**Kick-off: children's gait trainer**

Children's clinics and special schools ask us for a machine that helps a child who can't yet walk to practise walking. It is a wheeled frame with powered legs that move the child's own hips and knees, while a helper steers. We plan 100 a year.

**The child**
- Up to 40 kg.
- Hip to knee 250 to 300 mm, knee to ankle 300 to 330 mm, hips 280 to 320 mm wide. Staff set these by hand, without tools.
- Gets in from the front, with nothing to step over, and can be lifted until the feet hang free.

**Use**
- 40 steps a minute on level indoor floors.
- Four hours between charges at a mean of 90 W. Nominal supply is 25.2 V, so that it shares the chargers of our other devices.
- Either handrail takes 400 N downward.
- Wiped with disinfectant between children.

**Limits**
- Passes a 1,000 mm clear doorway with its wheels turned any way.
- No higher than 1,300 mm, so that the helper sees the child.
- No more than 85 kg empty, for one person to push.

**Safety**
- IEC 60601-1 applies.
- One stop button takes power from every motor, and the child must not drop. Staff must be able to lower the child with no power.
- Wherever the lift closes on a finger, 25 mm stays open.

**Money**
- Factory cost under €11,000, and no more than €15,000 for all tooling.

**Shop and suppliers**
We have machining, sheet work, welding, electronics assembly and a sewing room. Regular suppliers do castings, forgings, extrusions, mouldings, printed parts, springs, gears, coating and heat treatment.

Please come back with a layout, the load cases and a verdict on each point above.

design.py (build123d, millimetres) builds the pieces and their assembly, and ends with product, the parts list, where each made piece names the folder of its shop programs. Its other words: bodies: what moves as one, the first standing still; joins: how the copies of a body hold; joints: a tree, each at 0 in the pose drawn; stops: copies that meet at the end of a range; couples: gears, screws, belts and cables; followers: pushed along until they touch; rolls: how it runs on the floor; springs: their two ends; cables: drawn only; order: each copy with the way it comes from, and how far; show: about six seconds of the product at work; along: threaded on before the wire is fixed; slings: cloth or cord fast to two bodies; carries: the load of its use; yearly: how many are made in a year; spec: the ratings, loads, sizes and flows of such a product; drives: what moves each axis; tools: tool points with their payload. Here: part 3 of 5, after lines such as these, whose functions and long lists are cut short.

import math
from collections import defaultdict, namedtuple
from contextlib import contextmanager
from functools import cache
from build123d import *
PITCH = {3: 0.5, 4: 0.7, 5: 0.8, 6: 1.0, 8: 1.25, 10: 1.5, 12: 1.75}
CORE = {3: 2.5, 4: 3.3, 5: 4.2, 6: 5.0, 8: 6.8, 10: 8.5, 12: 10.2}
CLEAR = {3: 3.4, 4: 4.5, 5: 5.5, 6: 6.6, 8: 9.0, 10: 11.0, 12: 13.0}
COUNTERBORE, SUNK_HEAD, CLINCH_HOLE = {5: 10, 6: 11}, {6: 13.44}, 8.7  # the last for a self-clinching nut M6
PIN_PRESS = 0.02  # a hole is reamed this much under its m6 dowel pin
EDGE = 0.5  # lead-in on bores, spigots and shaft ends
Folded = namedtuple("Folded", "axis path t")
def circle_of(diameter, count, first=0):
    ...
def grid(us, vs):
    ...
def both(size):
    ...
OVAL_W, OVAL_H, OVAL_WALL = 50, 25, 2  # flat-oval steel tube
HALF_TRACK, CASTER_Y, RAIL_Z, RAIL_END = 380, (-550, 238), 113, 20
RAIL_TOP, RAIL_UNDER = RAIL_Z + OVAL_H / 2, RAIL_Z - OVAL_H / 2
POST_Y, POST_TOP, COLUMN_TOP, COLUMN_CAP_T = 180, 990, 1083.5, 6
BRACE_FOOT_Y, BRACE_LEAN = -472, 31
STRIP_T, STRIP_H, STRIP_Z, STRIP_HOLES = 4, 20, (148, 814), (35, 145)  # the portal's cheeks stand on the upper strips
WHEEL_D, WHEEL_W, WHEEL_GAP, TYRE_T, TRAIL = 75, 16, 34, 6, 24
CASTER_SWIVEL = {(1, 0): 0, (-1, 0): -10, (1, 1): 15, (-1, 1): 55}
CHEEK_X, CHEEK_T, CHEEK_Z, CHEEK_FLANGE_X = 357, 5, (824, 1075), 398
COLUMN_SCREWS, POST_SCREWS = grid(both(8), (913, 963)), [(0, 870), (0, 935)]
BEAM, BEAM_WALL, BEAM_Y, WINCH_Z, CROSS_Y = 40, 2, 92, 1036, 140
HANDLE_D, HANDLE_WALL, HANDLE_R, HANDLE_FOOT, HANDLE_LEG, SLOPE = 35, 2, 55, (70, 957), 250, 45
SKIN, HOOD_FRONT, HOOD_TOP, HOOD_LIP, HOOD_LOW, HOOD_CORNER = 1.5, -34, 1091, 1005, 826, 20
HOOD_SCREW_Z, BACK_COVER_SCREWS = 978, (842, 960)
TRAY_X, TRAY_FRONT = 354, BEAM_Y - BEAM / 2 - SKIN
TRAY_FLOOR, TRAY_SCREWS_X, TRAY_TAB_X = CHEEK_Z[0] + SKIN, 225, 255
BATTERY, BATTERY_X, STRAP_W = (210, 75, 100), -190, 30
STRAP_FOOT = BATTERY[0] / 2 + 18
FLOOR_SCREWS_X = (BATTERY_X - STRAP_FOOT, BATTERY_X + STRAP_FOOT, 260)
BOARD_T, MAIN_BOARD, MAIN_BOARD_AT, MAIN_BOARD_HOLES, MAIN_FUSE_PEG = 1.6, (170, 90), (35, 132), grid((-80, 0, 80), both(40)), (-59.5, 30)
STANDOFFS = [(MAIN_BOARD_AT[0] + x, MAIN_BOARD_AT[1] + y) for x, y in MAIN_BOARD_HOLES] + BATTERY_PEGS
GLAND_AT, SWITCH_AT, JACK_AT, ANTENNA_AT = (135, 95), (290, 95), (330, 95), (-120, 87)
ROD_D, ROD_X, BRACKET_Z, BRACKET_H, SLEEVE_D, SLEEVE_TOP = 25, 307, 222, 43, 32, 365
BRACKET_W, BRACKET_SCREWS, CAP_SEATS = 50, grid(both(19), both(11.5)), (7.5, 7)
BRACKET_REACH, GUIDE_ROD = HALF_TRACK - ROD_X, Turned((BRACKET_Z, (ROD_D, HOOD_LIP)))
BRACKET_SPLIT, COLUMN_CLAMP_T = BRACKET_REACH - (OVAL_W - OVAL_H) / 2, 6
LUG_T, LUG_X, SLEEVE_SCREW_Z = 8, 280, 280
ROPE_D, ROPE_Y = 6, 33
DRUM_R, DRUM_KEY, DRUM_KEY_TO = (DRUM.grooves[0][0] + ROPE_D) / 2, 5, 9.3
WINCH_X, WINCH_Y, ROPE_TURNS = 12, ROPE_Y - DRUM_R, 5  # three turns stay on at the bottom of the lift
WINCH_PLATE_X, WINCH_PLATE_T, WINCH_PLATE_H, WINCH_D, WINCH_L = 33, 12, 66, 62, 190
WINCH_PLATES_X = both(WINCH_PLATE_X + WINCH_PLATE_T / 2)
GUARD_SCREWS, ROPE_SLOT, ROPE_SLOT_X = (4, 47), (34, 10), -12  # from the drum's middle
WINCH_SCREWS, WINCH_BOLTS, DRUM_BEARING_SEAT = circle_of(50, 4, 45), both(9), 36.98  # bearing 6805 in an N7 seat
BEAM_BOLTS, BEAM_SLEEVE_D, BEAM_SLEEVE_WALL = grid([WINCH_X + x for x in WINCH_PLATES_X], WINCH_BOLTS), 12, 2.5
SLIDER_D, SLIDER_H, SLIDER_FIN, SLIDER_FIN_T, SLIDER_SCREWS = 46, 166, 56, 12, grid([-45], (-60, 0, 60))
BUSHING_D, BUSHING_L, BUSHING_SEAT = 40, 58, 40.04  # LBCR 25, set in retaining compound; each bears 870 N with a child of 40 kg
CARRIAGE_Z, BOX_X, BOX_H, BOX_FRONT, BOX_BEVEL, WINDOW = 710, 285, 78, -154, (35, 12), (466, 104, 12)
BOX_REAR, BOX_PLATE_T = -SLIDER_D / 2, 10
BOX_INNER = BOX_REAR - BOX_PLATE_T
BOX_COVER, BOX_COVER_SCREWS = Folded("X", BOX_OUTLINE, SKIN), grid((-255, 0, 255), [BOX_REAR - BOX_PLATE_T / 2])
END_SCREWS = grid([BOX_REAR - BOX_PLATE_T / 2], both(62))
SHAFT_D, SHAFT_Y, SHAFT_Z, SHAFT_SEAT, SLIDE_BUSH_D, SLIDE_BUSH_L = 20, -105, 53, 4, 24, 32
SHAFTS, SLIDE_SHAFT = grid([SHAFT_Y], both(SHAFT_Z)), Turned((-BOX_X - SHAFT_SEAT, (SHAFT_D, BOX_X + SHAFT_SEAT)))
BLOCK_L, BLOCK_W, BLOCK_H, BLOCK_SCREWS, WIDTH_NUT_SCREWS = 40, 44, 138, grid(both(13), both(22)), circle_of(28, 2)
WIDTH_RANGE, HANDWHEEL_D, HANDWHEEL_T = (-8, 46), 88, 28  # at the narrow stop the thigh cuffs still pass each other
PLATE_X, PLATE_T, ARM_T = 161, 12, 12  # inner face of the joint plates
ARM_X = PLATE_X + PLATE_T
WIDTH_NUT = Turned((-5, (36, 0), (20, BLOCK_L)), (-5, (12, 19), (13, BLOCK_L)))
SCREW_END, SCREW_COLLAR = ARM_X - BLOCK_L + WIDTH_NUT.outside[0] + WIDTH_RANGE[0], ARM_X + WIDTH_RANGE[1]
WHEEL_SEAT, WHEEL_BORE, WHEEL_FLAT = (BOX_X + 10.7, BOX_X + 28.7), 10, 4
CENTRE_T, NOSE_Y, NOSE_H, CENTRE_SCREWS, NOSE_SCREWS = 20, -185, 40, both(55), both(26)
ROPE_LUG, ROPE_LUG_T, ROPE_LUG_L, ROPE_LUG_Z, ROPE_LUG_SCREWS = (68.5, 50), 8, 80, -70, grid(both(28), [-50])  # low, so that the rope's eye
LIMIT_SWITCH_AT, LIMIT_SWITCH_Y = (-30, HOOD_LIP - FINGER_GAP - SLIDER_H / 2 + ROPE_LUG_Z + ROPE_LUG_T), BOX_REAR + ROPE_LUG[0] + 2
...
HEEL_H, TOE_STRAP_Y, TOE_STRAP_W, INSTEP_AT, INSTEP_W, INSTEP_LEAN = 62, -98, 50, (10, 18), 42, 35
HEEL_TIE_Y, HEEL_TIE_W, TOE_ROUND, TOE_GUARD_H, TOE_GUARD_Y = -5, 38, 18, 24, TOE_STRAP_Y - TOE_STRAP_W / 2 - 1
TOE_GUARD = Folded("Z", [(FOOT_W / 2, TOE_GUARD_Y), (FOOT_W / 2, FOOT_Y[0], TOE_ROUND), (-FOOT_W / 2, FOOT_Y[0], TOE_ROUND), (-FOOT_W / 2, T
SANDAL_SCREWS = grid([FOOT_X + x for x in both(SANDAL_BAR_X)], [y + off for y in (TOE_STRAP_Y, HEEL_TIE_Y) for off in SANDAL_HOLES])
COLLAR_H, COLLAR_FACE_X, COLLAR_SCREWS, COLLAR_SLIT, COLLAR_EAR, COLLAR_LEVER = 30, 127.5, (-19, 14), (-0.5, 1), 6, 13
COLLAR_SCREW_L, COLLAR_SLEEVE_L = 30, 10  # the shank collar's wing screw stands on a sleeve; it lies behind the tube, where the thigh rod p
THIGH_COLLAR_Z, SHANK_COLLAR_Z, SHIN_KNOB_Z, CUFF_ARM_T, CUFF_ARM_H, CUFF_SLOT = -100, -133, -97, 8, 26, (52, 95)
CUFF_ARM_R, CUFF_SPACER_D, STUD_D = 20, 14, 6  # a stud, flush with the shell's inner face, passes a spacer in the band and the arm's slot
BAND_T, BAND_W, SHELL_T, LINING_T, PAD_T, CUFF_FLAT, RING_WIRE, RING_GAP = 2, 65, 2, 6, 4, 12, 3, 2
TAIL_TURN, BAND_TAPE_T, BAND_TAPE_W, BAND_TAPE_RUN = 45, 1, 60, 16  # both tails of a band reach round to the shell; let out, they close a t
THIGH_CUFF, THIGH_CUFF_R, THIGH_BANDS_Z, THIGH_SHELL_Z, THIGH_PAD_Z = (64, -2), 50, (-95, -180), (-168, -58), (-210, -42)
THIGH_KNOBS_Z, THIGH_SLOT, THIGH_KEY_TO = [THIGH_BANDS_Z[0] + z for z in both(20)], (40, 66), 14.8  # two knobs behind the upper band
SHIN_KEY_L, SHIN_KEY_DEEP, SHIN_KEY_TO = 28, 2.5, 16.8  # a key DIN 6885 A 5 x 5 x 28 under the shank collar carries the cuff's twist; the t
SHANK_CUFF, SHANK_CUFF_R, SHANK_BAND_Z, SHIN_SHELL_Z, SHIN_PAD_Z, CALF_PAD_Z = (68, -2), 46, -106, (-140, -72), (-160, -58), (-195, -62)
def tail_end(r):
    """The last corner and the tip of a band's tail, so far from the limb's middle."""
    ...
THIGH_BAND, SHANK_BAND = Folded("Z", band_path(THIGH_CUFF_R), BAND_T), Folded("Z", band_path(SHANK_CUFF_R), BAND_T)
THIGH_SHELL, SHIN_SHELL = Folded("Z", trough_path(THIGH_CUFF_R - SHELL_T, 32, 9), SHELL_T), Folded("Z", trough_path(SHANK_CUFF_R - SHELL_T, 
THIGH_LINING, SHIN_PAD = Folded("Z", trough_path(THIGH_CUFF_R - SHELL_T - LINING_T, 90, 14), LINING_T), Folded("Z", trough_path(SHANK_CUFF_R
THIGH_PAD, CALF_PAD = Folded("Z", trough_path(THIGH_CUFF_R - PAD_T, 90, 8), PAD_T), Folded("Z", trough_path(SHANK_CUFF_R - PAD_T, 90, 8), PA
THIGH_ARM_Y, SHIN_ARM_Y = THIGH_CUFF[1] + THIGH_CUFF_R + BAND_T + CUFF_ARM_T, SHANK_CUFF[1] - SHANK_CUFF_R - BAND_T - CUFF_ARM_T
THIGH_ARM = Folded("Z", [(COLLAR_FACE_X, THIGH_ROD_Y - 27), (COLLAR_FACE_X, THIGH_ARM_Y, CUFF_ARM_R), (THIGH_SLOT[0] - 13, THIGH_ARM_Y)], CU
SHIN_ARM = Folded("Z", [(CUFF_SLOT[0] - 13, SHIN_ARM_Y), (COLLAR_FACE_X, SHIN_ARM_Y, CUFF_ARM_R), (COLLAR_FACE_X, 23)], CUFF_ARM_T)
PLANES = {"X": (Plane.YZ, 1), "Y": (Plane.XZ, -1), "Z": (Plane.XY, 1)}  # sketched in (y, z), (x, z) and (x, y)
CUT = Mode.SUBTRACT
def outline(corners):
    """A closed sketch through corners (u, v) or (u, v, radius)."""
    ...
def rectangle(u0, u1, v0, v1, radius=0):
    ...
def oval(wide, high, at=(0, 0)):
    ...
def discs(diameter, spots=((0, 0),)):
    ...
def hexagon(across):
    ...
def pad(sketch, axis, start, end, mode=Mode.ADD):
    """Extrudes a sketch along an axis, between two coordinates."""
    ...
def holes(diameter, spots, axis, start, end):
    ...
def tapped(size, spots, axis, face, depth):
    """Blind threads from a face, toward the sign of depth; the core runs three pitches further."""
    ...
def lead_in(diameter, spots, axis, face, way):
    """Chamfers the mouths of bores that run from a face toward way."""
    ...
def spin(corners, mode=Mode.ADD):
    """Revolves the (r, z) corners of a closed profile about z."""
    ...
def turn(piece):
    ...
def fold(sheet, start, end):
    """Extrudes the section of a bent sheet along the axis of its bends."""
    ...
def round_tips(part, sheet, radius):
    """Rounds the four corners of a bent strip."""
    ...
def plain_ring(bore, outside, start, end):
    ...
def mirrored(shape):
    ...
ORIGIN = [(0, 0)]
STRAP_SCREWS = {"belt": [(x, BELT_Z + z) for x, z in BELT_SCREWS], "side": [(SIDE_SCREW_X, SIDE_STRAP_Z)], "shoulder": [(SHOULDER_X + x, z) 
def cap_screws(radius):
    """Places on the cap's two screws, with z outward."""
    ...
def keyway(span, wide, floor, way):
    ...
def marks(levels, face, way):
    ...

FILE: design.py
def make_thigh_rod():
    shoulder, floor = -LAP - LAP_PLAY, THIGH_ROD.outside[1][0] / 2 - KEY_DEEP
    with BuildPart() as part:
        turn(THIGH_ROD)
        pad(outline([(LAP_FLAT, shoulder, LAP_ROUND), (THIGH_ROD_D, shoulder), (THIGH_ROD_D, LAP), (LAP_FLAT, LAP)]), "Y", -THIGH_ROD_D, THIGH_ROD_D, CUT)
        tapped(6, grid([0], LAP_SCREWS), "X", LAP_FLAT, -LAP_THREAD)
        for way in (1, -1):
            keyway(THIGH_KEYWAY, KEY + 0.05, floor, way)
            marks(THIGH_MARKS, floor, way)
            marks([THIGH_DOT_Z], THIGH_ROD_D / 2, way)
        pad(oval(KEY - PIN_PRESS, KEY_L + 0.2, (0, THIGH_COLLAR_Z)), "X", KEY_DEEP - THIGH_ROD_D / 2, -THIGH_ROD_D, CUT)
        tapped(8, ORIGIN, "Z", THIGH_ROD.outside[0], 16)
    return part.part


def keyed_liner(blank, lever, key):
    """The lever's tip passes a hole in front; the key sits in a window behind."""
    with BuildPart() as part:
        turn(blank)
        holes(CLEAR[6], [(0, lever)], "Y", -LINER_D, 0)
        pad(oval(KEY - PIN_PRESS, KEY_L + 0.2, (0, key)), "Y", 0, LINER_D, CUT)
    return part.part


def make_knee_liner():
    return keyed_liner(LINER, THIGH_LEVER_Z, KNEE_KEY_Z)


def length_nut(blank):
    with BuildPart() as part:
        turn(blank)
        holes(FLUTE_D, FLUTES, "Z", blank.outside[0], 0)
        holes(5, [(0, NUT_SCREW_Z)], "X", -NUT_D, NUT_D)
    return part.part


def make_thigh_nut():
    return length_nut(THIGH_NUT)


def make_shank_nut():
    return length_nut(SHANK_NUT)


def beside_lug():
    """What is milled off the tube's collar to leave the lever's lug."""
    with BuildSketch() as sketch:
        Circle(2 * LEVER_LUG_R)
        Circle(SHANK_BOSS_D / 2, mode=CUT)
        add(rectangle(*both(LEVER_LUG_W / 2), -3 * LEVER_LUG_R, 0), mode=CUT)
        fillet([v for v in sketch.vertices() if v.center().length < LEVER_LUG_R and v.Y < -1], 4.5)
    return sketch.sketch


def make_shank_tube():
    with BuildPart() as part:
        turn(SHANK_TUBE)
        pad(beside_lug(), "Z", SHANK_SEAT[0], SHANK_TUBE.outside[1][1], CUT)
        holes(4, grid([0], SOCKET_SCREWS_Z), "Y", -SHANK_TUBE_D, SHANK_TUBE_D)
        holes(4, [(0, SOCKET_SCREWS_Z[0])], "X", -SHANK_TUBE_D, SHANK_TUBE_D)
        holes(6, [(0, SHANK_LEVER_Z)], "Y", -SHANK_TUBE_D, 0)
        for way in (1, -1):
            pad(oval(KEY - PIN_PRESS, SHIN_KEY_L + 0.2, (0, SHANK_COLLAR_Z)), "X", way * (SHANK_TUBE_D / 2 - SHIN_KEY_DEEP), way * SHANK_TUBE_D, CUT)
    return part.part


def make_shank_liner():
    return keyed_liner(SHANK_LINER, SHANK_LEVER_Z, SHANK_KEY_Z)


def make_shank_rod():
    r = SHANK_ROD.outside[-1][0] / 2
    with BuildPart() as part:
        turn(SHANK_ROD)
        for way in (1, -1):
            pad(rectangle(-20, 20, SHANK_ROD.outside[0], SHANK_ROD.outside[1][1]), "X", way * TONGUE_T / 2, way * 20, CUT)
        holes(ANKLE_PIN_D - PIN_PRESS, ORIGIN, "X", -TONGUE_T, TONGUE_T)
        keyway(SHANK_KEYWAY, KEY + 0.05, r - KEYWAY_DEEP, -1)
        marks(SHANK_MARKS, r - KEYWAY_DEEP, -1)
        keyway(SHANK_REAR_KEYWAY, KEY + 0.05, r - KEY_DEEP, 1)
    return part.part


SOLE_PLANE = Rot(-TOES_UP, 0, 0) * Pos(0, 0, FOOT_Z)


def make_ankle_block():
    """The rod's shoulder lies on one slope of the gable at each end of the swing."""
    shoulder, (front, rear), eave = SHANK_ROD.outside[1][1], ANKLE_Y, 14
    rim = math.sqrt((SHANK_ROD.outside[2][0] / 2 - EDGE) ** 2 - (FORK_W / 2) ** 2)
    tilt = math.radians(ANKLE_SWING) - 0.5 / rim
    ridge = (shoulder - 0.5) / math.cos(tilt)
    gable = lambda y: (y, ridge - abs(y) * math.tan(tilt))
    under = lambda y: (y, FOOT_Z / math.cos(math.radians(TOES_UP)) - y * math.tan(math.radians(TOES_UP)))
    with BuildPart() as part:
        pad(outline([under(front), under(rear), (rear, ANKLE_TOP, 2), (eave, ANKLE_TOP, 4.5), (*gable(eave), 1), (0, ridge, shoulder - 0.5),
                     (*gable(-eave), 1), (-eave, ANKLE_TOP, 4.5), (front, ANKLE_TOP)]), "X", -ANKLE_W / 2, ANKLE_W / 2)
        pad(rectangle(*both(FORK_W / 2), *both(FORK_L / 2), 4.5), "Z", FORK_FLOOR, ridge, CUT)
        holes(ANKLE_BUSH_D, ORIGIN, "X", -ANKLE_W, ANKLE_W)
        for way in (1, -1):
            lead_in(ANKLE_BUSH_D, ORIGIN, "X", way * ANKLE_W / 2, -way)
        holes(SPRING_BORE, [(0, SPRING_Z)], "Y", front, SEAT_Y)
        tapped(4, SPRING_COVER_SCREWS, "Y", front, 10)
        holes(6, [(0, WING_SCREW_Z)], "Y", 0, rear)
        for way in (1, -1):
            pad(Rot(0, 0, -TOES_UP) * Pos(0, FOOT_Z) * oval(*ANKLE_SLOT, ANKLE_SLOT_AT), "X", way * (ANKLE_W / 2 - ANKLE_SLOT_DEEP), way * ANKLE_W, CUT)
        for diameter, depth in ((4, 8), (CORE[4], 8 + 3 * PITCH[4])):
            extrude(SOLE_PLANE * discs(diameter, FOOT_SCREWS), amount=depth, mode=CUT)
    return part.part


def make_spring_seat():
    with BuildPart() as part:
        turn(SPRING_SEAT)
    return part.part


def make_spring_cover():
    with BuildPart() as part:
        pad(rectangle(*both(ANKLE_W / 2 + 0.5), SPRING_Z - 10, ANKLE_TOP, 2), "Y", ANKLE_Y[0] - SPRING_COVER_T, ANKLE_Y[0])
        holes(CLEAR[4], SPRING_COVER_SCREWS, "Y", ANKLE_Y[0] - SPRING_COVER_T, ANKLE_Y[0])
    return part.part


def make_wing_screw(length):
    with BuildPart() as part:
        spin([(0, -length), (2.3, -length), (3, 0.7 - length), (3, 0), (6, 0), (5, 8), (0, 8)])
        wing = [(4, 1), (15, 8, 3), (14, 16, 3), (7, 14, 2), (3, 7)]
        pad(outline(wing + [(-x, *rest) for x, *rest in wing[::-1]]), "X", -1.2, 1.2)
    return part.part


def make_ankle_spring():
    return plain_ring(SPRING_D - 2 * SPRING_WIRE, SPRING_D, 0, SPRING_L)


def foot_outline(tab):
    inner, outer, tab_y = FOOT_X - FOOT_W / 2, FOOT_X + FOOT_W / 2, -ANKLE_Y[0]
    side = [(outer, -tab_y - 6, 4), (ANKLE_W / 2 + 3, -tab_y + 4, 4), (ANKLE_W / 2 + 3, tab_y + 2, 4), (outer - 5, tab_y + 2, 10), (outer - 22, FOOT_Y[1], 20)] if tab else [(outer, FOOT_Y[1], HEEL.path[1][2])]
    return outline([(inner, FOOT_Y[1], HEEL.path[1][2]), (inner, FOOT_Y[0], TOE_ROUND), (outer, FOOT_Y[0], TOE_ROUND), *side])


def make_foot_plate():
    with BuildPart() as part:
        pad(foot_outline(True), "Z", -FOOT_PLATE_T / 2, FOOT_PLATE_T / 2)
        holes(CLEAR[4], FOOT_SCREWS + SANDAL_SCREWS, "Z", -FOOT_PLATE_T, FOOT_PLATE_T)
    return part.part


def make_sole():
    with BuildPart() as part:
        pad(foot_outline(False), "Z", -SOLE_T / 2, SOLE_T / 2)
        holes(SOLE_HOLE, SANDAL_SCREWS, "Z", -SOLE_T, SOLE_T)
    return part.part


def make_foot_bed():
    with BuildPart() as part:
        pad(foot_outline(False), "Z", -BED_T / 2, BED_T / 2)
        for way, (y, wide) in grid((1, -1), ((TOE_STRAP_Y, TOE_STRAP_W), (HEEL_TIE_Y, HEEL_TIE_W))):
            pad(rectangle(FOOT_X + way * (SANDAL_LIP - 1), FOOT_X + way * FOOT_W, y - wide / 2 - 1, y + wide / 2 + 1, 2), "Z", -BED_T, BED_T, CUT)
    return part.part


def make_insole():
    inset = WEBBING + 0.5
    half, toe, heel = FOOT_W / 2 - inset, (FOOT_Y[0] + inset, TOE_ROUND - inset), (FOOT_Y[1] - inset, HEEL.path[1][2] - inset)
    with BuildPart() as part:
        pad(outline([(-half, *toe), (half, *toe), (half, *heel), (-half, *heel)]), "Z", 0, INSOLE_T)
    return part.part


def make_sandal_bar():
    wide, long, thick = SANDAL_BAR
    with BuildPart() as part:
        pad(rectangle(*both(wide / 2), *both(long / 2), 2), "Z", 0, thick)
        holes(4, grid([0], SANDAL_HOLES), "Z", 0, thick)
    return part.part


def strip(sheet, start, end, corner=0, hole=None):
    """A band, shell or pad; studs pass through the holes (diameter, z, ...) in its rear."""
    with BuildPart() as part:
        fold(sheet, start, end)
        if corner:
            round_tips(part, sheet, corner)
        if hole:
            holes(hole[0], grid([0], hole[1:]), "Y", 0, 100)
    return part.part


def make_heel_counter():
    return strip(HEEL, 0, HEEL_H, 12)

def make_toe_guard():
    return strip(TOE_GUARD, 0, TOE_GUARD_H, 6)


def anchored_strap(sheet, wide, way):
    """A strap whose turned-in end, toward way, takes the screws of its bar."""
    with BuildPart() as part:
        fold(sheet, *both(wide / 2))
        holes(CLEAR[4], grid([way * SANDAL_BAR_X], SANDAL_HOLES), "Z", 0, WEBBING)
    return part.part


def make_heel_tie():
    return anchored_strap(HEEL_TIE, HEEL_TIE_W, 1)


def make_toe_strap():
    return anchored_strap(TOE_STRAP, TOE_STRAP_W, 1)


def make_toe_tab():
    return anchored_strap(TOE_TAB, TOE_STRAP_W, -1)


def make_instep_tab():
    return strip(INSTEP_TAB, -INSTEP_W / 2, INSTEP_W / 2)


def make_instep_strap():
    return strip(INSTEP_STRAP, -INSTEP_W / 2, INSTEP_W / 2, 10)


# ================================================================ cuffs
def collar(bore, face, key_to, slit=True):
    r = bore / 2 + 4
    with BuildPart() as part:
        pad(outline([(-face, -25), (8 - face, -25, 1), (8 - face, -r, 4), (r, -r, r - 4), (r, r, 6), (COLLAR_EAR, r, 3.5), (COLLAR_EAR, r + 17, 2), (-face, r + 17, 2)]), "Z", -COLLAR_H / 2, COLLAR_H / 2)
        holes(bore, ORIGIN, "Z", -COLLAR_H, COLLAR_H)
        lever = [(bore / 2 + COLLAR_LEVER, 0)]
        holes(6, lever, "X", -face, COLLAR_EAR)
        holes(CLEAR[6], lever, "X", COLLAR_SLIT[0], COLLAR_EAR)
        tapped(5, grid(COLLAR_SCREWS, [0]), "X", -face, 9.5)
        if slit:
            pad(rectangle(-key_to, 0, *both(KEY / 2 + 0.02)), "Z", -COLLAR_H, COLLAR_H, CUT)
            pad(rectangle(*COLLAR_SLIT, 0, 50), "Z", -COLLAR_H, COLLAR_H, CUT)
    return part.part


def make_thigh_collar(slit=True):
    return collar(THIGH_ROD_D, THIGH_ROD_X - COLLAR_FACE_X, THIGH_KEY_TO, slit)


def make_shank_collar(slit=True):
    return collar(SHANK_TUBE_D, SHANK_X - COLLAR_FACE_X, SHIN_KEY_TO, slit)


def knob_slot(span, z, start, end):
    pad(oval(span[1] - span[0] + CLEAR[6], CLEAR[6], (sum(span) / 2, z)), "Y", start, end, CUT)


@cache
def make_left_thigh_cuff_arm():
    edges, front = [z + off for z, off in zip(THIGH_KNOBS_Z, both(CUFF_ARM_H / 2))], THIGH_ARM.path[0][1]
    with BuildPart() as part:
        fold(THIGH_ARM, *edges)
        for way, edge in zip((-1, 1), edges):
            neck = THIGH_COLLAR_Z + way * COLLAR_H / 2
            pad(outline([(front - 1, neck), (THIGH_ROD_Y + 35, neck, 15), (THIGH_ARM_Y - CUFF_ARM_R - 6, edge + way), (front - 1, edge + way)]), "X", COLLAR_FACE_X - CUFF_ARM_T, COLLAR_FACE_X, CUT)
        round_tips(part, THIGH_ARM, 10)
        for z in THIGH_KNOBS_Z:
            knob_slot(THIGH_SLOT, z, 0, THIGH_ARM_Y)
        holes(CLEAR[5], [(THIGH_ROD_Y + y, THIGH_COLLAR_Z) for y in COLLAR_SCREWS], "X", COLLAR_FACE_X - CUFF_ARM_T, COLLAR_FACE_X)
    return part.part


def make_right_thigh_cuff_arm():
    return mirrored(make_left_thigh_cuff_arm())


@cache
def make_left_shin_arm():
    half, low, step = CUFF_ARM_H / 2, SHANK_COLLAR_Z - CUFF_ARM_H / 2, SHIN_ARM_Y + CUFF_ARM_R + 2
    with BuildPart() as part:
        fold(SHIN_ARM, low, SHIN_KNOB_Z + half)
        pad(outline([(SHIN_ARM_Y - 1, SHIN_KNOB_Z - half), (step, SHIN_KNOB_Z - half, 4), (step, low - 1), (SHIN_ARM_Y - 1, low - 1)]), "X", 0, COLLAR_FACE_X, CUT)
        pad(outline([(step + 24, SHIN_KNOB_Z + half + 1), (step + 46, SHANK_COLLAR_Z + half, 8), (30, SHANK_COLLAR_Z + half), (30, SHIN_KNOB_Z + half + 1)]), "X", 0, COLLAR_FACE_X, CUT)
        round_tips(part, SHIN_ARM, 10)
        knob_slot(CUFF_SLOT, SHIN_KNOB_Z, SHIN_ARM_Y, 0)
        holes(CLEAR[5], grid(COLLAR_SCREWS, [SHANK_COLLAR_Z]), "X", COLLAR_FACE_X - CUFF_ARM_T, COLLAR_FACE_X)
    return part.part


def make_right_shin_arm():
    return mirrored(make_left_shin_arm())


def make_thigh_band():
    return strip(THIGH_BAND, -BAND_W / 2, BAND_W / 2, 0, (CUFF_SPACER_D + 0.5, *[z - THIGH_BANDS_Z[0] for z in THIGH_KNOBS_Z]))


def make_lower_thigh_band():
    return strip(THIGH_BAND, -BAND_W / 2, BAND_W / 2)


def make_band_tape(r):
    outer = r + BAND_T + BAND_TAPE_T
    return strip(Folded("Z", [(outer, CUFF_FLAT - BAND_TAPE_RUN), *tail_end(outer)], BAND_TAPE_T), *both(BAND_TAPE_W / 2))


def make_shank_band():
    return strip(SHANK_BAND, -BAND_W / 2, BAND_W / 2, 0, (CUFF_SPACER_D + 0.5, SHIN_KNOB_Z - SHANK_BAND_Z))


def make_thigh_shell():
    return strip(THIGH_SHELL, *THIGH_SHELL_Z, 8, (STUD_D, *THIGH_KNOBS_Z))


def make_thigh_lining():
    return strip(THIGH_LINING, THIGH_SHELL_Z[0] - 3, THIGH_SHELL_Z[1] + 3, 10)


def make_thigh_pad():
    return strip(THIGH_PAD, *THIGH_PAD_Z, 7)


def make_shin_shell():
    return strip(SHIN_SHELL, *SHIN_SHELL_Z, 8, (STUD_D, SHIN_KNOB_Z))


def make_shin_pad():
    return strip(SHIN_PAD, *SHIN_PAD_Z, 12)


def make_calf_pad():
    return strip(CALF_PAD, *CALF_PAD_Z, 7)


def strap_ring(wire, span, webbing):
    """Two bars so far apart, for webbing so wide."""
    with BuildPart() as part:
        sweep(Pos(span / 2, 0, 0) * discs(wire), (Plane.XZ * rectangle(*both(span / 2), *both(webbing / 2 + wire / 2 + 0.2), wire / 2 + 0.2)).wire())
    return part.part


def make_strap_ring():
    return strap_ring(RING_WIRE, RING_GAP + 2 * BAND_T + RING_WIRE, BAND_W)


def make_clamp_lever():
    """An adjustable hand lever M6 with a dog point; z from its tip."""
    with BuildPart() as part:
        spin([(0, 0), (DOG_D / 2, 0), (DOG_D / 2, 3), (3, 3), (3, 16), (5.5, 16), (5.5, 20), (7, 21), (6.5, 33, 1.5), (3.5, 33), (3.5, 35), (0, 35)])
        pad(outline([(0, 23), (-46, 34, 2), (-46, 39, 2), (0, 31)]), "X", -3.5, 3.5)
    return part.part


def make_star_knob():
    with BuildPart() as part:
        spin([(3, 0), (7, 0), (7, 6), (16, 8, 2), (16, 17, 3), (3, 18)])
        holes(11, circle_of(36, 6), "Z", 4, 25)
    return part.part


# ================================================================ fasteners
def make_cap_screw(size, length):
    head = {3: 5.5, 4: 7, 5: 8.5, 6: 10, 10: 16}[size] / 2
    with BuildPart() as part:
        spin([(0, -length), (size * 0.38, -length), (size / 2, size * 0.12 - length), (size / 2, 0), (head, 0), (head, size * 0.9), (head - size * 0.08, size), (0, size)])
        pad(hexagon({3: 2.5, 4: 3, 5: 4, 6: 5, 10: 8}[size]), "Z", size * 0.45, size, CUT)
    return part.part


def make_button_screw(size, length):
    head, high = {3: 5.7, 4: 7.6, 5: 9.5, 6: 10.5, 8: 14}[size] / 2, size * 0.55
    with BuildPart() as part:
        spin([(0, -length), (size * 0.38, -length), (size / 2, size * 0.12 - length), (size / 2, 0), (head, 0), (head, high * 0.15), (head * 0.8, high * 0.7, size * 0.5), (size * 0.39, high), (0, high)])
        pad(hexagon({3: 2, 4: 2.5, 5: 3, 6: 4, 8: 5}[size]), "Z", high * 0.3, high, CUT)
    return part.part


def make_sunk_screw(size, length):
    head = SUNK_HEAD[size] / 2
    with BuildPart() as part:
        spin([(0, -length), (size * 0.38, -length), (size / 2, size * 0.12 - length), (size / 2, size / 2 - head), (head, 0), (0, 0)])
        pad(hexagon(4), "Z", -size * 0.4, 0, CUT)
    return part.part


def make_stud(length):
    with BuildPart() as part:
        spin([(0, 0), (STUD_D / 2, 0), (STUD_D / 2, length - 0.6), (STUD_D / 2 - 0.6, length), (0, length)])
    return part.part


def make_set_screw(size, length):
    with BuildPart() as part:
        spin([(0, -length), (size * 0.38, -length), (size / 2, size * 0.12 - length), (size / 2, 0), (0, 0)])
        pad(hexagon(size / 2), "Z", -length * 0.39, 0, CUT)
    return part.part


def make_dog_screw():
    with BuildPart() as part:
        spin([(0, -6), (1.75, -6), (1.75, -4.75), (2, -4.75), (2.5, -4.25), (2.5, 0), (0, 0)])
        pad(hexagon(2.5), "Z", -2, 0, CUT)
    return part.part


def make_dowel(size, length):
    with BuildPart() as part:
        spin([(0, 0), (size * 0.4, 0), (size / 2, size / 10), (size / 2, length - size / 10), (size * 0.4, length), (0, length)])
    return part.part


def make_lock_nut():
    with BuildPart() as part:
        pad(hexagon(13), "Z", 0, 6.8)
        pad(discs(12), "Z", 6.8, 9.2)
        holes(8, ORIGIN, "Z", 0, 9.2)
    return part.part


def make_clinch_nut():
    with BuildPart() as part:
        spin([(3, -0.9), (CLINCH_HOLE / 2, -0.9), (CLINCH_HOLE / 2, 0), (5.5, 0), (5.5, 4), (3, 4)])
    return part.part


# ================================================================ places, bodies, joins and order of assembly
PLACES, BODIES, STEPS = defaultdict(list), defaultdict(list), [[]]
JOINS, JOINTS, COUPLES, STOPS, DRIVES, SPRINGS, FOLLOWERS, SLINGS, CABLES, WHEELS = ([] for _ in range(10))
SIDES = {1: "left", -1: "right"}
WORLD, CARRIAGE = Location(), Pos(0, 0, CARRIAGE_Z)
UP, DOWN, FRONT, REAR = (0, 0, 1), (0, 0, -1), (0, -1, 0), (0, 1, 0)


def point(frame, spot=(0, 0, 0)):
    return [round(v, 4) for v in (frame * Pos(*spot)).position]


def heading(frame, way):
    return [round(v, 6) for v in ((frame * Pos(*way)).position - frame.position).normalized()]


def facing(spot, way):
    return Plane(origin=spot, z_dir=way).location


def outboard(side, x, y=0, z=0):
    """z points outboard and y up."""
    return Plane(origin=(side * x, y, z), x_dir=(0, side, 0), z_dir=(side, 0, 0)).location


def flipped(side):
    return Rot(0, 0 if side > 0 else 180, 0)


def swung(side):
    return Rot(0, 0, 0 if side > 0 else 180)


def on_face(axis, level, spots, way):
    """Places at spots of a face, with z along the axis, toward way."""
    plane, sign = PLANES[axis]
    return [facing(plane.offset(sign * level).from_local_coords(spot), plane.z_dir * sign * way) for spot in spots]


def place(piece, body, where):
    PLACES[piece].append(where)
    BODIES[body].append(name := f"{piece}-{len(PLACES[piece])}")
    return name


def step(names, way, travel=60, **words):
    STEPS[-1].append({"put": names, "from": way, "travel": travel, **words})


def fit(piece, body, frame, where=WORLD, way=UP, travel=60, **joins):
    """Places one copy and puts it in from way, which is given in frame; joins are how=copy or copies."""
    name = place(piece, body, frame * where)
    step([name], heading(frame, way), travel)
    JOINS.extend([name, other, how] for how, others in joins.items() for other in ([others] if isinstance(others, str) else others))
    return name


def fasten(piece, body, frame, places, travel=None):
    """Copies that all go in along their own axis."""
    names = [place(piece, body, frame * where) for where in places]
    step(names, heading(frame * places[0], UP), travel or int(piece.rpartition("x")[2]) + 4)
    return names


@contextmanager
def group(name, way, travel):
    STEPS.append([])
    yield
    steps = STEPS.pop()
    STEPS[-1].append({"group": name, "steps": steps})
    step(["@" + name], way, travel)


def joint(name, kind, on, moves, frame, axis, span=None, **words):
    JOINTS.append({"name": name, "type": kind, "on": on, "moves": moves, "at": point(frame), "axis": heading(frame, axis), **({"range": list(span)} if span else {}), **words})


def stop(name, at, *between):
    STOPS.append({"joint": name, "at": at, "between": list(between)})


def screw_drive(slide, knob, span, pitch, between):
    """A hand-turned thread that moves a slide; gives the turning range."""
    COUPLES.append({"follows": slide, "drive": knob, "ratio": pitch / 360, "between": between})
    return sorted(360 * end / pitch for end in span)


def cable(d, finish, *through):
    CABLES.append({"d": d, "finish": finish, "through": [[body, point(frame, spot), heading(frame, way)] for body, frame, spot, way in through]})


def set_rivet_nuts(tube, frame, places):
    JOINS.extend([nut, tube, "press"] for nut in fasten("Rivet nut M4", "frame", frame, places, 14))  # pulled up behind the wall after coating


def fit_side_frame(s):
    at = Pos(s * HALF_TRACK, 0, 0)
    rail = fit("Base rail", "frame", at, Pos(0, 0, RAIL_Z))
    column, post = fit("Column", "frame", at, weld=rail), fit("Post", "frame", at, Pos(0, POST_Y, 0), weld=rail)
    brace = fit("Brace", "frame", at, Pos(0, BRACE_FOOT_Y, RAIL_TOP) * Rot(-BRACE_LEAN, 0, 0), weld=rail)
    handrail = fit("Handrail", "frame", at, weld=[column, brace])
    fit("Column cap", "frame", at, Pos(0, 0, COLUMN_TOP), weld=column)
    for z in STRIP_Z:
        fit("Panel strip", "frame", at, Pos(s * STRIP_T / 2, 0, z), (s, 0, 0), weld=[column, post])
    for where in on_face("Y", -OVAL_H / 2, COLUMN_SCREWS, 1):
        fit("Column sleeve", "frame", at, where, FRONT, 30, weld=column)
    set_rivet_nuts(post, at * Pos(0, POST_Y, 0), on_face("Y", OVAL_H / 2, grid([0], BACK_COVER_SCREWS), 1))
    set_rivet_nuts(post, at * Pos(0, POST_Y, 0), on_face("X", s * OVAL_W / 2, [(0, HOOD_SCREW_Z)], s))
    return rail, handrail


def fit_portal():
    with group("portal", UP, 320):
        cheeks = [fit("Left cheek", "frame", WORLD)]
        beam = fit("Top beam", "frame", WORLD, Pos(0, BEAM_Y, WINCH_Z), weld=cheeks)
        for where in on_face("Y", BEAM_Y - BEAM / 2, BEAM_BOLTS, 1):
            fit("Beam sleeve", "frame", Pos(0, 0, WINCH_Z), where, REAR, 45, weld=beam)
        cheeks.append(fit("Right cheek", "frame", WORLD, way=(-1, 0, 0), weld=beam))
        cross = fit("Cross member", "frame", WORLD, Pos(0, CROSS_Y, CHEEK_Z[0] - BEAM / 2), DOWN, weld=cheeks)
        lugs = {s: fit("Rod lug", "frame", WORLD, Pos(0, 0, HOOD_LIP + LUG_T / 2) * flipped(s), (-s, 0, 0), weld=cheek) for s, cheek in zip(SIDES, cheeks)}
        fit("Push handle", "frame", WORLD, Pos(0, *HANDLE_FOOT) * Rot(-SLOPE, 0, 0), (0, 1, 1), 200, weld=cheeks)
        set_rivet_nuts(beam, WORLD, on_face("Y", BEAM_Y - BEAM / 2, grid(both(TRAY_SCREWS_X), [WINCH_Z]), -1))
        set_rivet_nuts(cross, WORLD, on_face("Z", CHEEK_Z[0], grid(FLOOR_SCREWS_X, [CROSS_Y]), 1))
    for s in SIDES:
        fasten("Button screw M5x30", "frame", Pos(s * HALF_TRACK, 0, 0), on_face("Y", -OVAL_H / 2, COLUMN_SCREWS, -1))
        fit("Portal shim", "frame", Pos(s * HALF_TRACK, 0, 0), way=(s, 0, 0))
        fasten("Button screw M5x10", "frame", Pos(s * HALF_TRACK, POST_Y, 0), on_face("Y", OVAL_WALL - OVAL_H / 2, POST_SCREWS, 1), 35)
    return lugs


def fit_caster(s, end, rail):
    name, out = f"{SIDES[s]} {('front', 'rear')[end]}", (FRONT, REAR)[end]
    at = Pos(s * HALF_TRACK, CASTER_Y[end], 0)
    fit("Caster insert", "frame", at, Pos(0, 0, RAIL_Z), out)
    fit("Corner cap", "frame", at, Pos(0, 0, RAIL_Z) * Rot(0, 0, 180 * end), out, glue=rail)
    fork, swivel, wheels = at * Rot(0, 0, CASTER_SWIVEL[s, end]), name + " caster", name + " wheels"
    axle = fork * Pos(0, TRAIL, WHEEL_D / 2)
    tyres = [place("Caster tyre", wheels, axle * outboard(w, WHEEL_GAP / 2 + 0.5)) for w in SIDES]
    step([place("Caster stem", "frame", at), place("Caster fork", swivel, fork), place("Caster pedal", swivel, fork), place("Caster wheels", wheels, axle * outboard(1, 0)), *tyres,
          *[place("Caster hub cap", wheels, axle * outboard(w, WHEEL_GAP / 2 + WHEEL_W + 1)) for w in SIDES]], DOWN, 30)
    joint(swivel, "hinge", "frame", swivel, at, UP)
    joint(wheels, "hinge", swivel, wheels, axle, (1, 0, 0))
    WHEELS.append([wheels, *tyres])


def fit_tray():
    floor, board = Pos(0, 0, CHEEK_Z[0]), Pos(*MAIN_BOARD_AT, CHEEK_Z[0])
    with group("tray", FRONT, 240):
        tray = fit("Tray", "frame", WORLD)
        for spot in STANDOFFS:
            fit("Standoff", "frame", floor, Pos(*spot), DOWN, 12, press=tray)
        fit("Main board", "frame", board, Pos(0, 0, 8), travel=20)
        fasten("Button screw M3x6", "frame", board, on_face("Z", 8 + BOARD_T, MAIN_BOARD_HOLES, 1))
        fit("Main switch", "frame", floor, facing((*SWITCH_AT, 0), DOWN), DOWN, 22, snap=tray)
        for piece, nut, spot in (("Cable gland", "Panel nut M16", GLAND_AT), ("Charge socket", "Panel nut M8", JACK_AT), ("Antenna", "Panel nut M8", ANTENNA_AT)):
            fit(piece, "frame", floor, facing((*spot, 0), DOWN), DOWN, 20)
            fit(nut, "frame", floor, Pos(*spot, SKIN), UP, 20)
        fit("Limit switch", "frame", WORLD, *on_face("Y", LIMIT_SWITCH_Y, [LIMIT_SWITCH_AT], 1), FRONT, 15)
        for level, way in ((TRAY_FRONT, -1), (TRAY_FRONT + SKIN, 1)):
            fasten("Panel nut M8", "frame", WORLD, on_face("Y", level, [LIMIT_SWITCH_AT], way), 17 - 8 * way)
    fasten("Button screw M4x12", "frame", WORLD, on_face("Y", TRAY_FRONT, grid(both(TRAY_SCREWS_X), [WINCH_Z]), -1))
    battery = Pos(BATTERY_X, CROSS_Y, TRAY_FLOOR)
    STEPS[-1].append({"put": [place("Battery", "frame", battery)], "path": [[0, 0, 10], [0, 120, 0]]})
    fit("Battery strap", "frame", battery, way=REAR, travel=120)
    fasten("Button screw M4x12", "frame", battery, on_face("Z", SKIN, grid(both(STRAP_FOOT), [0]), 1))
    fasten("Button screw M4x12", "frame", WORLD, on_face("Z", TRAY_FLOOR, [(FLOOR_SCREWS_X[2], CROSS_Y)], 1))


def fit_winch():
    axis, under = outboard(1, WINCH_X, WINCH_Y, WINCH_Z), Pos(WINCH_X, WINCH_Y, WINCH_Z - WINCH_PLATE_H / 2)
    with group("winch", FRONT, 120):
        motor_plate = axis * Pos(0, 0, -WINCH_PLATE_X - WINCH_PLATE_T)
        fit("Winch motor plate", "frame", motor_plate)
        step(unit := [place("Winch gearmotor", "frame", axis), place("Winch shaft", "winch drum", axis)], heading(axis, DOWN), 70)
        fasten("Cap screw M5x16", "frame", motor_plate, on_face("Z", WINCH_PLATE_T - 5, WINCH_SCREWS, 1))
        drum = fit("Winch drum", "winch drum", axis)
        seat = axis * Pos(0, 0, WINCH_PLATE_X)
        step([place("Drum bearing outer", "frame", seat), inner := place("Drum bearing inner", "winch drum", seat)], heading(axis, UP), 15)
        fit("Winch bearing plate", "frame", seat, travel=20, press="Drum bearing outer-1")
        JOINS.append([inner, drum, "press"])
        fit("Drum guard", "frame", under, way=DOWN, travel=10)
        fasten("Button screw M4x8", "frame", under, on_face("Z", -SKIN, grid(WINCH_PLATES_X, GUARD_SCREWS), -1))
    fasten("Cap screw M6x50", "frame", Pos(0, 0, WINCH_Z), on_face("Y", BEAM_Y + BEAM / 2, BEAM_BOLTS, 1))
    joint("winch drum", "hinge", "frame", "winch drum", axis, UP)
    COUPLES.append({"follows": "winch drum", "drive": "lift", "ratio": math.degrees(1 / DRUM_R), "cable": True})
    DRIVES.append({"joint": "lift", "by": unit, "rated": 1000, "peak": 1600, "speed": 15, "brake": True})


def fit_guide(s, lug):
    at, low = Pos(s * ROD_X, 0, 0), Pos(s * ROD_X, 0, BRACKET_Z + BRACKET_H / 2) * swung(s)
    with group(SIDES[s] + " guide", DOWN, 60):
        slider = fit("Slider", "carriage", at, Pos(0, 0, CARRIAGE_Z) * flipped(s))
        bushings = [fit("Ball bushing", "carriage", at, facing((0, 0, CARRIAGE_Z + way * (SLIDER_H / 2 - BUSHING_L)), (0, 0, way)), (0, 0, way), 65, glue=slider) for way in (1, -1)]
        rod = fit("Guide rod", "frame", at, travel=600)
        sleeve = fit("Stop sleeve", "frame", at, way=DOWN, travel=160)
    fasten("Cap screw M10x25", "frame", at, on_face("Z", HOOD_LIP + LUG_T, ORIGIN, 1))
    STEPS[-1].append({"put": [place("Rod bracket", "frame", low)], "path": [[0, 0, -BRACKET_H - 5], [-s * 120, 0, 0]]})
    fasten("Set screw M3x4", "frame", at, on_face("Y", ROD_D / 2 + 4, [(0, SLEEVE_SCREW_Z)], 1), 10)
    fit("Rod cap", "frame", low, Rot(0, 0, 180), (-1, 0, 0), 30, clamp=rod)
    fit("Column clamp", "frame", low, Pos(BRACKET_SPLIT, 0, 0), (1, 0, 0), 50, clamp=f"Column-{1 + (s < 0)}")
    fasten("Cap screw M5x16", "frame", low, on_face("X", -CAP_SEATS[0], BRACKET_SCREWS, -1), 35)
    fasten("Cap screw M5x16", "frame", low, on_face("X", BRACKET_SPLIT + CAP_SEATS[1], BRACKET_SCREWS, 1), 55)
    fasten("Set screw M5x6", "frame", low, on_face("X", BRACKET_REACH + OVAL_W / 2 + COLUMN_CLAMP_T, ORIGIN, 1))
    if s > 0:
        span = (SLEEVE_TOP - CARRIAGE_Z + SLIDER_H / 2, HOOD_LIP - CARRIAGE_Z - SLIDER_H / 2)
        joint("lift", "slide", "frame", "carriage", CARRIAGE, UP, span)
        stop("lift", span[0], bushings[1], sleeve)
        stop("lift", span[1], slider, lug)


def fit_width_slide(s):
    name, c = SIDES[s], CARRIAGE
    body, knob, axis = name + " pelvis", name + " width screw", c * outboard(s, 0, SHAFT_Y)
    block = axis * Pos(0, 0, ARM_X - BLOCK_L)
    with group(name + " slide", (s, 0, 0), 200):
        slide = fit("Slide block", body, block)
        for z in both(SHAFT_Z):
            fit("Slide bush", body, block, Pos(0, z), DOWN, 45, press=slide)
        nut = fit("Width nut", body, block, way=DOWN, travel=50)
        fasten("Cap screw M4x12", body, block, on_face("Z", WIDTH_NUT.outside[0], WIDTH_NUT_SCREWS, -1))
        fit("Pelvis arm", body, c, Pos(s * (ARM_X + ARM_T / 2), 0, 0), (s, 0, 0), 20)
        fasten("Cap screw M6x25", body, block, on_face("Z", BLOCK_L + ARM_T, BLOCK_SCREWS, 1))
        screw = fit("Width screw", knob, axis, travel=120)
        washer = fit("Large washer M6", knob, axis, facing((0, 0, SCREW_END), DOWN), DOWN, 10)
        fasten("Button screw M6x10", knob, axis, on_face("Z", SCREW_END - 1.6, ORIGIN, -1))
    with group(name + " carriage end", (s, 0, 0), 45):
        end = fit("Carriage end", "carriage", c, Pos(s * BOX_X, 0, 0) * flipped(s))
        fit("Screw bush", "carriage", axis, Pos(0, 0, BOX_X), DOWN, 15, press=end)
    fasten("Button screw M6x16", "carriage", c, on_face("X", s * (BOX_X + BOX_PLATE_T), SHAFTS, s))
    fasten("Button screw M5x20", "carriage", c, on_face("X", s * (BOX_X + BOX_PLATE_T), END_SCREWS, s))
    fit("Handwheel", knob, axis, Pos(0, 0, WHEEL_SEAT[0]), travel=25)
    fit("Wheel washer", knob, axis, Pos(0, 0, WHEEL_SEAT[1]), travel=25)
    fasten("Button screw M4x8", knob, axis, on_face("Z", WHEEL_SEAT[1] + 1.5, ORIGIN, 1))
    joint(name + " width", "slide", "carriage", body, axis * Pos(0, 0, ARM_X - BLOCK_L / 2), UP, WIDTH_RANGE)
    joint(knob, "hinge", "carriage", knob, axis * Pos(0, 0, BOX_X), UP, screw_drive(name + " width", knob, WIDTH_RANGE, -PITCH[12], [nut, screw]))
    stop(name + " width", WIDTH_RANGE[0], nut, washer)
    stop(name + " width", WIDTH_RANGE[1], nut, screw)


JUNCTION_AT, EYE_AT = CARRIAGE * Pos(JUNCTION_X, BOX_REAR, JUNCTION_Z), CARRIAGE * Pos(0, ROPE_Y, ROPE_LUG_Z + ROPE_LUG_T)
SOCKET_AT = CARRIAGE * Pos(JUNCTION_X, SOCKET_Y, BOX_H)


def fit_carriage():
    c = CARRIAGE
    with group("carriage", FRONT, 60):
        plate = fit("Carriage plate", "carriage", c)
        fit("Leg cable grommet", "carriage", c, facing((JUNCTION_X, BOX_INNER, LEAD_HOLE_Z), FRONT), FRONT, 15, press=plate)
        fit("Centre block", "carriage", c, way=FRONT)
        fasten("Cap screw M6x20", "carriage", c, on_face("Y", BOX_REAR, grid([0], CENTRE_SCREWS), 1))
        for y, z in SHAFTS:
            fit("Slide shaft", "carriage", c, outboard(1, 0, y, z), (1, 0, 0), 320)
        for s in SIDES:
            fit_width_slide(s)
        fit("Carriage cover", "carriage", c, way=FRONT, travel=300)
        for way in (1, -1):
            fasten("Button screw M4x8", "carriage", c, on_face("Z", way * BOX_H, BOX_COVER_SCREWS, way))
        fit("Rope lug", "carriage", c, Pos(0, BOX_REAR, ROPE_LUG_Z), REAR)
        fasten("Cap screw M6x16", "carriage", c, on_face("Y", BOX_REAR + ROPE_LUG_T, ROPE_LUG_SCREWS, 1))
        fit("Eye bolt", "carriage", EYE_AT, travel=40)
        fit("Load cell", "carriage", EYE_AT, facing((0, 0, -ROPE_LUG_T), DOWN), DOWN, 30)
        fit("Lock nut M8", "carriage", EYE_AT, facing((0, 0, -ROPE_LUG_T - 11), DOWN), DOWN, 20)  # only run up, so that the cell feels the rope alone
        with group("junction box", REAR, 40):
            box = fit("Junction box", "carriage", JUNCTION_AT)
            fit("Carriage socket", "carriage", SOCKET_AT, travel=25)
            fit("Panel nut M16", "carriage", SOCKET_AT, facing((0, 0, -JUNCTION_WALL), DOWN), DOWN, 18)
            fit("Terminal block", "carriage", JUNCTION_AT, Pos(0, JUNCTION[1] / 2 + 6, JUNCTION_WALL - JUNCTION[2] / 2), FRONT, 50, glue=box)
        fasten("Button screw M4x12", "carriage", JUNCTION_AT, on_face("Y", 4, grid(JUNCTION_EARS, [0]), 1))
    for s in SIDES:
        fasten("Cap screw M6x20", "carriage", c, on_face("Y", BOX_REAR + SLIDER_FIN_T, [(s * (ROD_X + x), z) for x, z in SLIDER_SCREWS], 1))
    fit("Carriage plug", "carriage", SOCKET_AT, travel=15)

def fit_back_support():
    c, front, bar_y = CARRIAGE, BACK_Y - BACK_T, BACK_Y + WEBBING
    fit("Back post", "carriage", c, way=FRONT, travel=20)
    fasten("Sunk screw M6x25", "carriage", c, on_face("Y", BACK_Y + 0.15, grid([0], NOSE_SCREWS), -1))
    with group("back support", UP, 260):
        plate = fit("Back plate", "carriage", c)
        for z in BACK_SCREWS:
            fit("Clinch nut M6", "carriage", c, facing((0, front, z), FRONT), FRONT, 10, press=plate)
        fit("Back pad", "carriage", c, Pos(0, front, 0), FRONT, 20, glue=plate)
        fit("Back pad cover", "carriage", c, Pos(0, front - BACK_PAD_T, 0), FRONT, 30, glue=plate)  # coated fabric, wiped clean in place
        belts, rings, shoulders = [], [], []
        for s in SIDES:
            shoulders.append(fit("Shoulder strap", "carriage", c, Pos(s * SHOULDER_X, 0, 0), (s, 0, 0), 70))
            fit("Shoulder tape", "carriage", c, Pos(s * SHOULDER_X, SHOULDER_FRONT - WEBBING, SHOULDER.path[0][1] + SHOULDER_TAPE[1] / 2 + 1), FRONT, 10, sew=shoulders[-1])
            belts.append(fit("Trunk belt", "carriage", c, Pos(0, 0, BELT_Z) * flipped(s), (s, 0, 0), 130))
            rings.append(place("Belt ring", "carriage", c * Pos(0, 0, BELT_Z) * flipped(s) * BELT_RING_AT * Pos(BELT_RING_W / 2, 0)))
            STEPS[-1].append({"put": rings[-1:], "along": belts[-1]})
            fit("Side strap", "carriage", c, Pos(0, 0, SIDE_STRAP_Z) * flipped(s), (s, 0, 0), 100)
            fit("Belt bar", "carriage", c, Pos(s * SIDE_SCREW_X, bar_y, 0), DOWN, 120)
            fit("Shoulder bar", "carriage", c, Pos(s * SHOULDER_X, bar_y, SHOULDER_SCREWS[0][1]), (s, 0, 0), 55)
            fasten("Button screw M5x10", "carriage", c, on_face("Y", bar_y + BAR_T, [(s * x, z) for spots in STRAP_SCREWS.values() for x, z in spots], 1))
        fit("Back shell", "carriage", c, way=REAR)
        fasten("Button screw M4x8", "carriage", c, on_face("Y", BACK_Y + 4, SHELL_SCREWS, 1), 40)
    fasten("Button screw M6x20", "carriage", c, on_face("Y", NOSE_Y, grid([0], BACK_SCREWS), 1))
    step([front_belt := place("Front belt", "carriage", c * Pos(0, 0, BELT_Z))], UP, in_place="threaded")
    JOINS.extend([webbing, link, "tie"] for link, belt in zip(rings, belts) for webbing in (belt, front_belt))  # each is taken round a bar of the ring, and made fast to itself
    for s in SIDES:
        fit("Belt tape", "carriage", c, Pos(s * (BELT_TAIL_X + BELT_TAPE[0] / 2), BELT_FRONT - WEBBING, BELT_Z), DOWN, 90, sew=front_belt)
    with group("belt flap", FRONT, 20):  # it covers both tails: one tape is stitched through to the right tail, the other clings to the left
        tails = BELT_FRONT - 2 * WEBBING - TAPE_T
        flap = fit("Belt flap", "carriage", c, Pos(0, tails - TAPE_T, BELT_Z))
        tapes = [fit("Flap tape", "carriage", c, Pos(s * (BELT_TAIL_X + FLAP_TAPE[0] / 2), tails, BELT_Z), REAR, 10, sew=flap) for s in SIDES]
    JOINS.append([tapes[1], front_belt, "sew"])
    (y0, z0, _), (y1, z1, _) = SHOULDER.path[1:3]
    chest = c * Pos(0, y0, z0) * Rot(-math.degrees(math.atan2(y1 - y0, z1 - z0)), 0, 0) * Pos(0, -SHOULDER.t, CHEST_STRAP_UP)
    with group("chest strap", heading(chest, FRONT), 20):
        fit("Buckle", "carriage", chest)
        step(straps := [place("Chest strap", "carriage", chest * flipped(s)) for s in SIDES], UP, in_place="threaded")
    JOINS.extend([strap, shoulder, "sew"] for strap, shoulder in zip(straps, shoulders))
    return belts


def fit_drive(name, s, fixed, moving, plate, fit_link, at, turned, pins, entries):
    """One joint module on its plate; at is the housing's frame, turned the output's; fit_link puts the link on the hub; entries close the cap's upper and lower hole."""
    rotor, base = name + " rotor", fit(plate, fixed, at)
    stops = [fit("Stop pin", fixed, at, Pos(s * x, y, PLATE_T - STOP_PIN_L), DOWN, 16, press=base) for x, y in pins]
    step([place("Roller bearing outer", fixed, at), place("Roller bearing inner", moving, turned)], heading(at, UP), 15)
    with group(name + " hub", heading(at, UP), 20):
        hub = fit("Output hub", moving, turned)
        sensor_shaft = fit("Sensor shaft", moving, turned, Pos(0, 0, DRIVER_Z - 65), travel=18, press=hub)
    link = fit_link()
    fasten("Cap screw M5x20", moving, turned, on_face("Z", LINK_Z[0] + 5.5, LINK_SCREWS, -1), 28)
    fit("Gear housing", fixed, at)
    flexspline = fit("Flexspline", moving, turned)
    fasten("Cap screw M5x10", moving, turned, on_face("Z", HUB.outside[-1][1], FLEX_SCREWS, 1), 25)
    fit("Circular spline", fixed, at)
    fasten("Cap screw M3x12", fixed, at, on_face("Z", ROTOR_SHAFT.outside[1][1], SPLINE_SCREWS, 1))
    with group(name + " motor", heading(at, UP), 50):
        housing = fit("Motor housing", fixed, at)
        fit("Shaft seal", fixed, at, way=DOWN, travel=12, press=housing)
        bearings = [[place("Rotor bearing outer", fixed, at * Pos(0, 0, z)), place("Rotor bearing inner", rotor, at * Pos(0, 0, z))] for z in ROTOR_BEARINGS_Z]
        stator = fit("Stator", fixed, at, travel=22, glue=housing)
        with group(rotor, heading(at, UP), 40):
            shaft = fit("Rotor shaft", rotor, at)
            magnets = fit("Rotor", rotor, at, travel=28, glue=shaft)
            fit("Bore seal", rotor, at, Pos(0, 0, ROTOR_SHAFT.bore[1][1]), travel=8, press=shaft)
            for bearing, way in zip(bearings, (DOWN, UP)):  # each is pressed on by its inner ring, and the outer rings slide into their seats
                step(bearing, heading(at, way), 22)
        fit("Wave washer", fixed, at, Pos(0, 0, END_SHIELD.bore[1][1] - 0.5), travel=8)
        shield = fit("End shield", fixed, at, travel=15)
        fit("Motor lead grommet", fixed, at, Pos(*MOTOR_LEAD_AT, SHIELD_FACE), travel=10, press=shield)
        generator = fit("Wave generator", rotor, at, way=DOWN, travel=12, glue=shaft)
        JOINS.extend([inner, shaft, "press"] for _, inner in bearings)
    fasten("Cap screw M5x65", fixed, at, on_face("Z", SHIELD_FACE, TIE_BOLTS, 1))
    fit("Sensor magnet", moving, turned, Pos(0, 0, DRIVER_Z - 5), travel=8, glue=sensor_shaft)
    fasten("Board spacer", fixed, at, on_face("Z", SHIELD_FACE, DRIVER_HOLES, 1), 10)
    fit("Driver board", fixed, at, Pos(0, 0, DRIVER_Z), travel=15)
    fasten("Button screw M3x6", fixed, at, on_face("Z", DRIVER_Z + BOARD_T, DRIVER_HOLES, 1))
    fit("Drive cover", fixed, at, travel=70)
    rim = DRIVE_CAP.outside[-1][0] / 2
    for way, entry in zip((1, -1), entries):  # each bus cable is plugged in on the open board, and its grommet then lies on the cover
        fasten("Button screw M3x8", fixed, at, on_face("Y", way * COVER_W / 2, [(0, COVER_SCREW_Z)], way))
        fit(entry, fixed, at, Plane((0, way * rim, GROMMET_Z), x_dir=DOWN, z_dir=(0, way, 0)).location, UP, 25)
        if entry == "Cable elbow":
            cable(5, "black rubber", *[(fixed, at, (0, way * r, GROMMET_Z), (0, -way, 0)) for r in (rim - 4, BUS_ROW + PLUG_MOUTH)])
    fit("Drive cap", fixed, at, travel=30)
    for where in cap_screws(rim):
        fasten("Button screw M3x6", fixed, at, [where])
    joint(rotor, "hinge", fixed, rotor, at * Pos(0, 0, 50), (0, 0, -s if "hip" in name else s))
    COUPLES.append({"follows": rotor, "drive": name, "ratio": -GEAR_RATIO, "between": [generator, flexspline], "unit": True})
    DRIVES.append({"joint": name, "by": [stator, magnets], "rated": 28, "peak": 48, "speed": 144, "brake": False})
    x, y = MOTOR_LEAD_AT
    bend = MOTOR_ROW - PLUG_BACK - y
    cable(3, "black rubber", (fixed, at, (x, y, 58.5), UP), (fixed, at, (x, y, PLUG_Z - bend), UP), (fixed, at, (x, y + bend, PLUG_Z), REAR), (fixed, at, (x, MOTOR_ROW - PLUG_MOUTH, PLUG_Z), REAR))
    across, mouth = HALL_SOCKET_AT[0], HALL_SOCKET_AT[1] - HALL_MOUTH
    cable(2, "grey rubber", *[(fixed, at, (x - HALL_LEAD_OFF, y, z), UP) for z in (58.5, SHIELD_FACE + 1)], *[(fixed, at, (across, mouth - back, HALL_Z), REAR) for back in (5, 0)])
    return link, stops[0]


def fit_lever(name, on, frame, reach):
    """A clamp lever whose tip stands in a rod's keyway, reach in front of the rod's axis."""
    tip = frame * Pos(0, -reach, 0) * Rot(90, 0, 0)
    lever = fit("Clamp lever", name, tip, travel=20)
    joint(name, "screw", on, name, tip, UP, (0, 3600), pitch=PITCH[6], comes_out=True)
    return lever


def fit_cuff(s, body, frame, collar_piece, bore, at, z, rod, arm, way, travel, by_lever):
    seat = frame * Pos(s * at[0], at[1], z)
    fit(collar_piece, body, seat, flipped(s), way, travel, clamp=rod)
    if by_lever:
        fit("Clamp lever", body, seat, outboard(s, COLLAR_EAR - 16, bore / 2 + COLLAR_LEVER) * Rot(0, 0, s * 80), (s, 0, 0), 20)
    else:
        ear = outboard(s, COLLAR_EAR, bore / 2 + COLLAR_LEVER)
        fit("Collar sleeve", body, seat * ear, travel=15)
        fit("Collar wing screw", body, seat * ear, Pos(0, 0, COLLAR_SLEEVE_L), travel=COLLAR_SCREW_L + 4)
    return lambda: (fit(arm, body, frame, way=(-s, 0, 0), travel=20),
                    fasten("Button screw M5x16", body, frame, on_face("X", s * (COLLAR_FACE_X - CUFF_ARM_T), [(at[1] + y, z) for y in COLLAR_SCREWS], -s)))


def fit_shell(body, cuff, piece, r, studs, lining):
    shell = fit(piece, body, cuff)
    for z in studs:
        fit("Cuff stud", body, cuff, facing((0, r - SHELL_T, z), REAR), FRONT, 25, press=shell)
        fit("Cuff spacer", body, cuff, facing((0, r, z), REAR), REAR, 20)
    fit(lining, body, cuff, way=FRONT, glue=shell)  # coated fabric, wiped clean in place
    return shell


def fit_band(piece, tape, body, cuff, z, r, shell, way=UP):
    band = place(piece, body, cuff * Pos(0, 0, z))
    step([band], heading(cuff, UP), in_place="wound")
    STEPS[-1].append({"put": [place("Strap ring", body, cuff * Pos(0, -r - 2 * BAND_T, z))], "along": band})
    for side in (1, -1):
        fit(tape, body, cuff, Pos(0, 0, z) * flipped(side), way, BAND_W + 5, sew=band)
    JOINS.append([band, shell, "glue"])  # hook tape is glued on the shell, and the band clings to it
    return band


def fit_sandal(s, body, sole, plate):
    middle = sole * Pos(s * FOOT_X, 0, 0)
    toe, instep = middle * Pos(0, TOE_STRAP_Y, 0) * swung(s), middle * Pos(0, *INSTEP_AT) * Rot(INSTEP_LEAN, 0, 0) * swung(s)
    with group(SIDES[s] + " sandal", heading(sole, (-s, -1, 0)), 150):
        bed = fit("Foot bed", body, sole, Pos(0, 0, BED_T / 2) * flipped(s), glue=plate)
        heel = fit("Heel counter", body, middle, glue=bed)
        for way in (1, -1):
            fit("Heel tie", body, middle, Pos(0, HEEL_TIE_Y, 0) * swung(way), sew=heel)
        fit("Toe tab", body, toe)
        fit("Toe strap", body, toe)
        fit("Instep tab", body, instep, sew=heel)
        fit("Instep strap", body, instep, sew=heel)
    for way, y in grid((1, -1), (TOE_STRAP_Y, HEEL_TIE_Y)):
        bar = middle * Pos(way * SANDAL_BAR_X, y, WEBBING)
        STEPS[-1].append({"put": [place("Sandal bar", body, bar)], "path": [[10 * v for v in heading(bar, UP)], [(y - FOOT_Y[0] + SANDAL_BAR[1]) * v for v in heading(bar, FRONT)]]})
        fasten("Button screw M4x12", body, bar, on_face("Z", -WEBBING - FOOT_PLATE_T, grid([0], SANDAL_HOLES), -1))
    fit("Insole", body, middle, Pos(0, 0, BED_T), FRONT, 210, glue=bed)
    fit("Toe guard", body, middle, way=FRONT, travel=35, glue=bed)
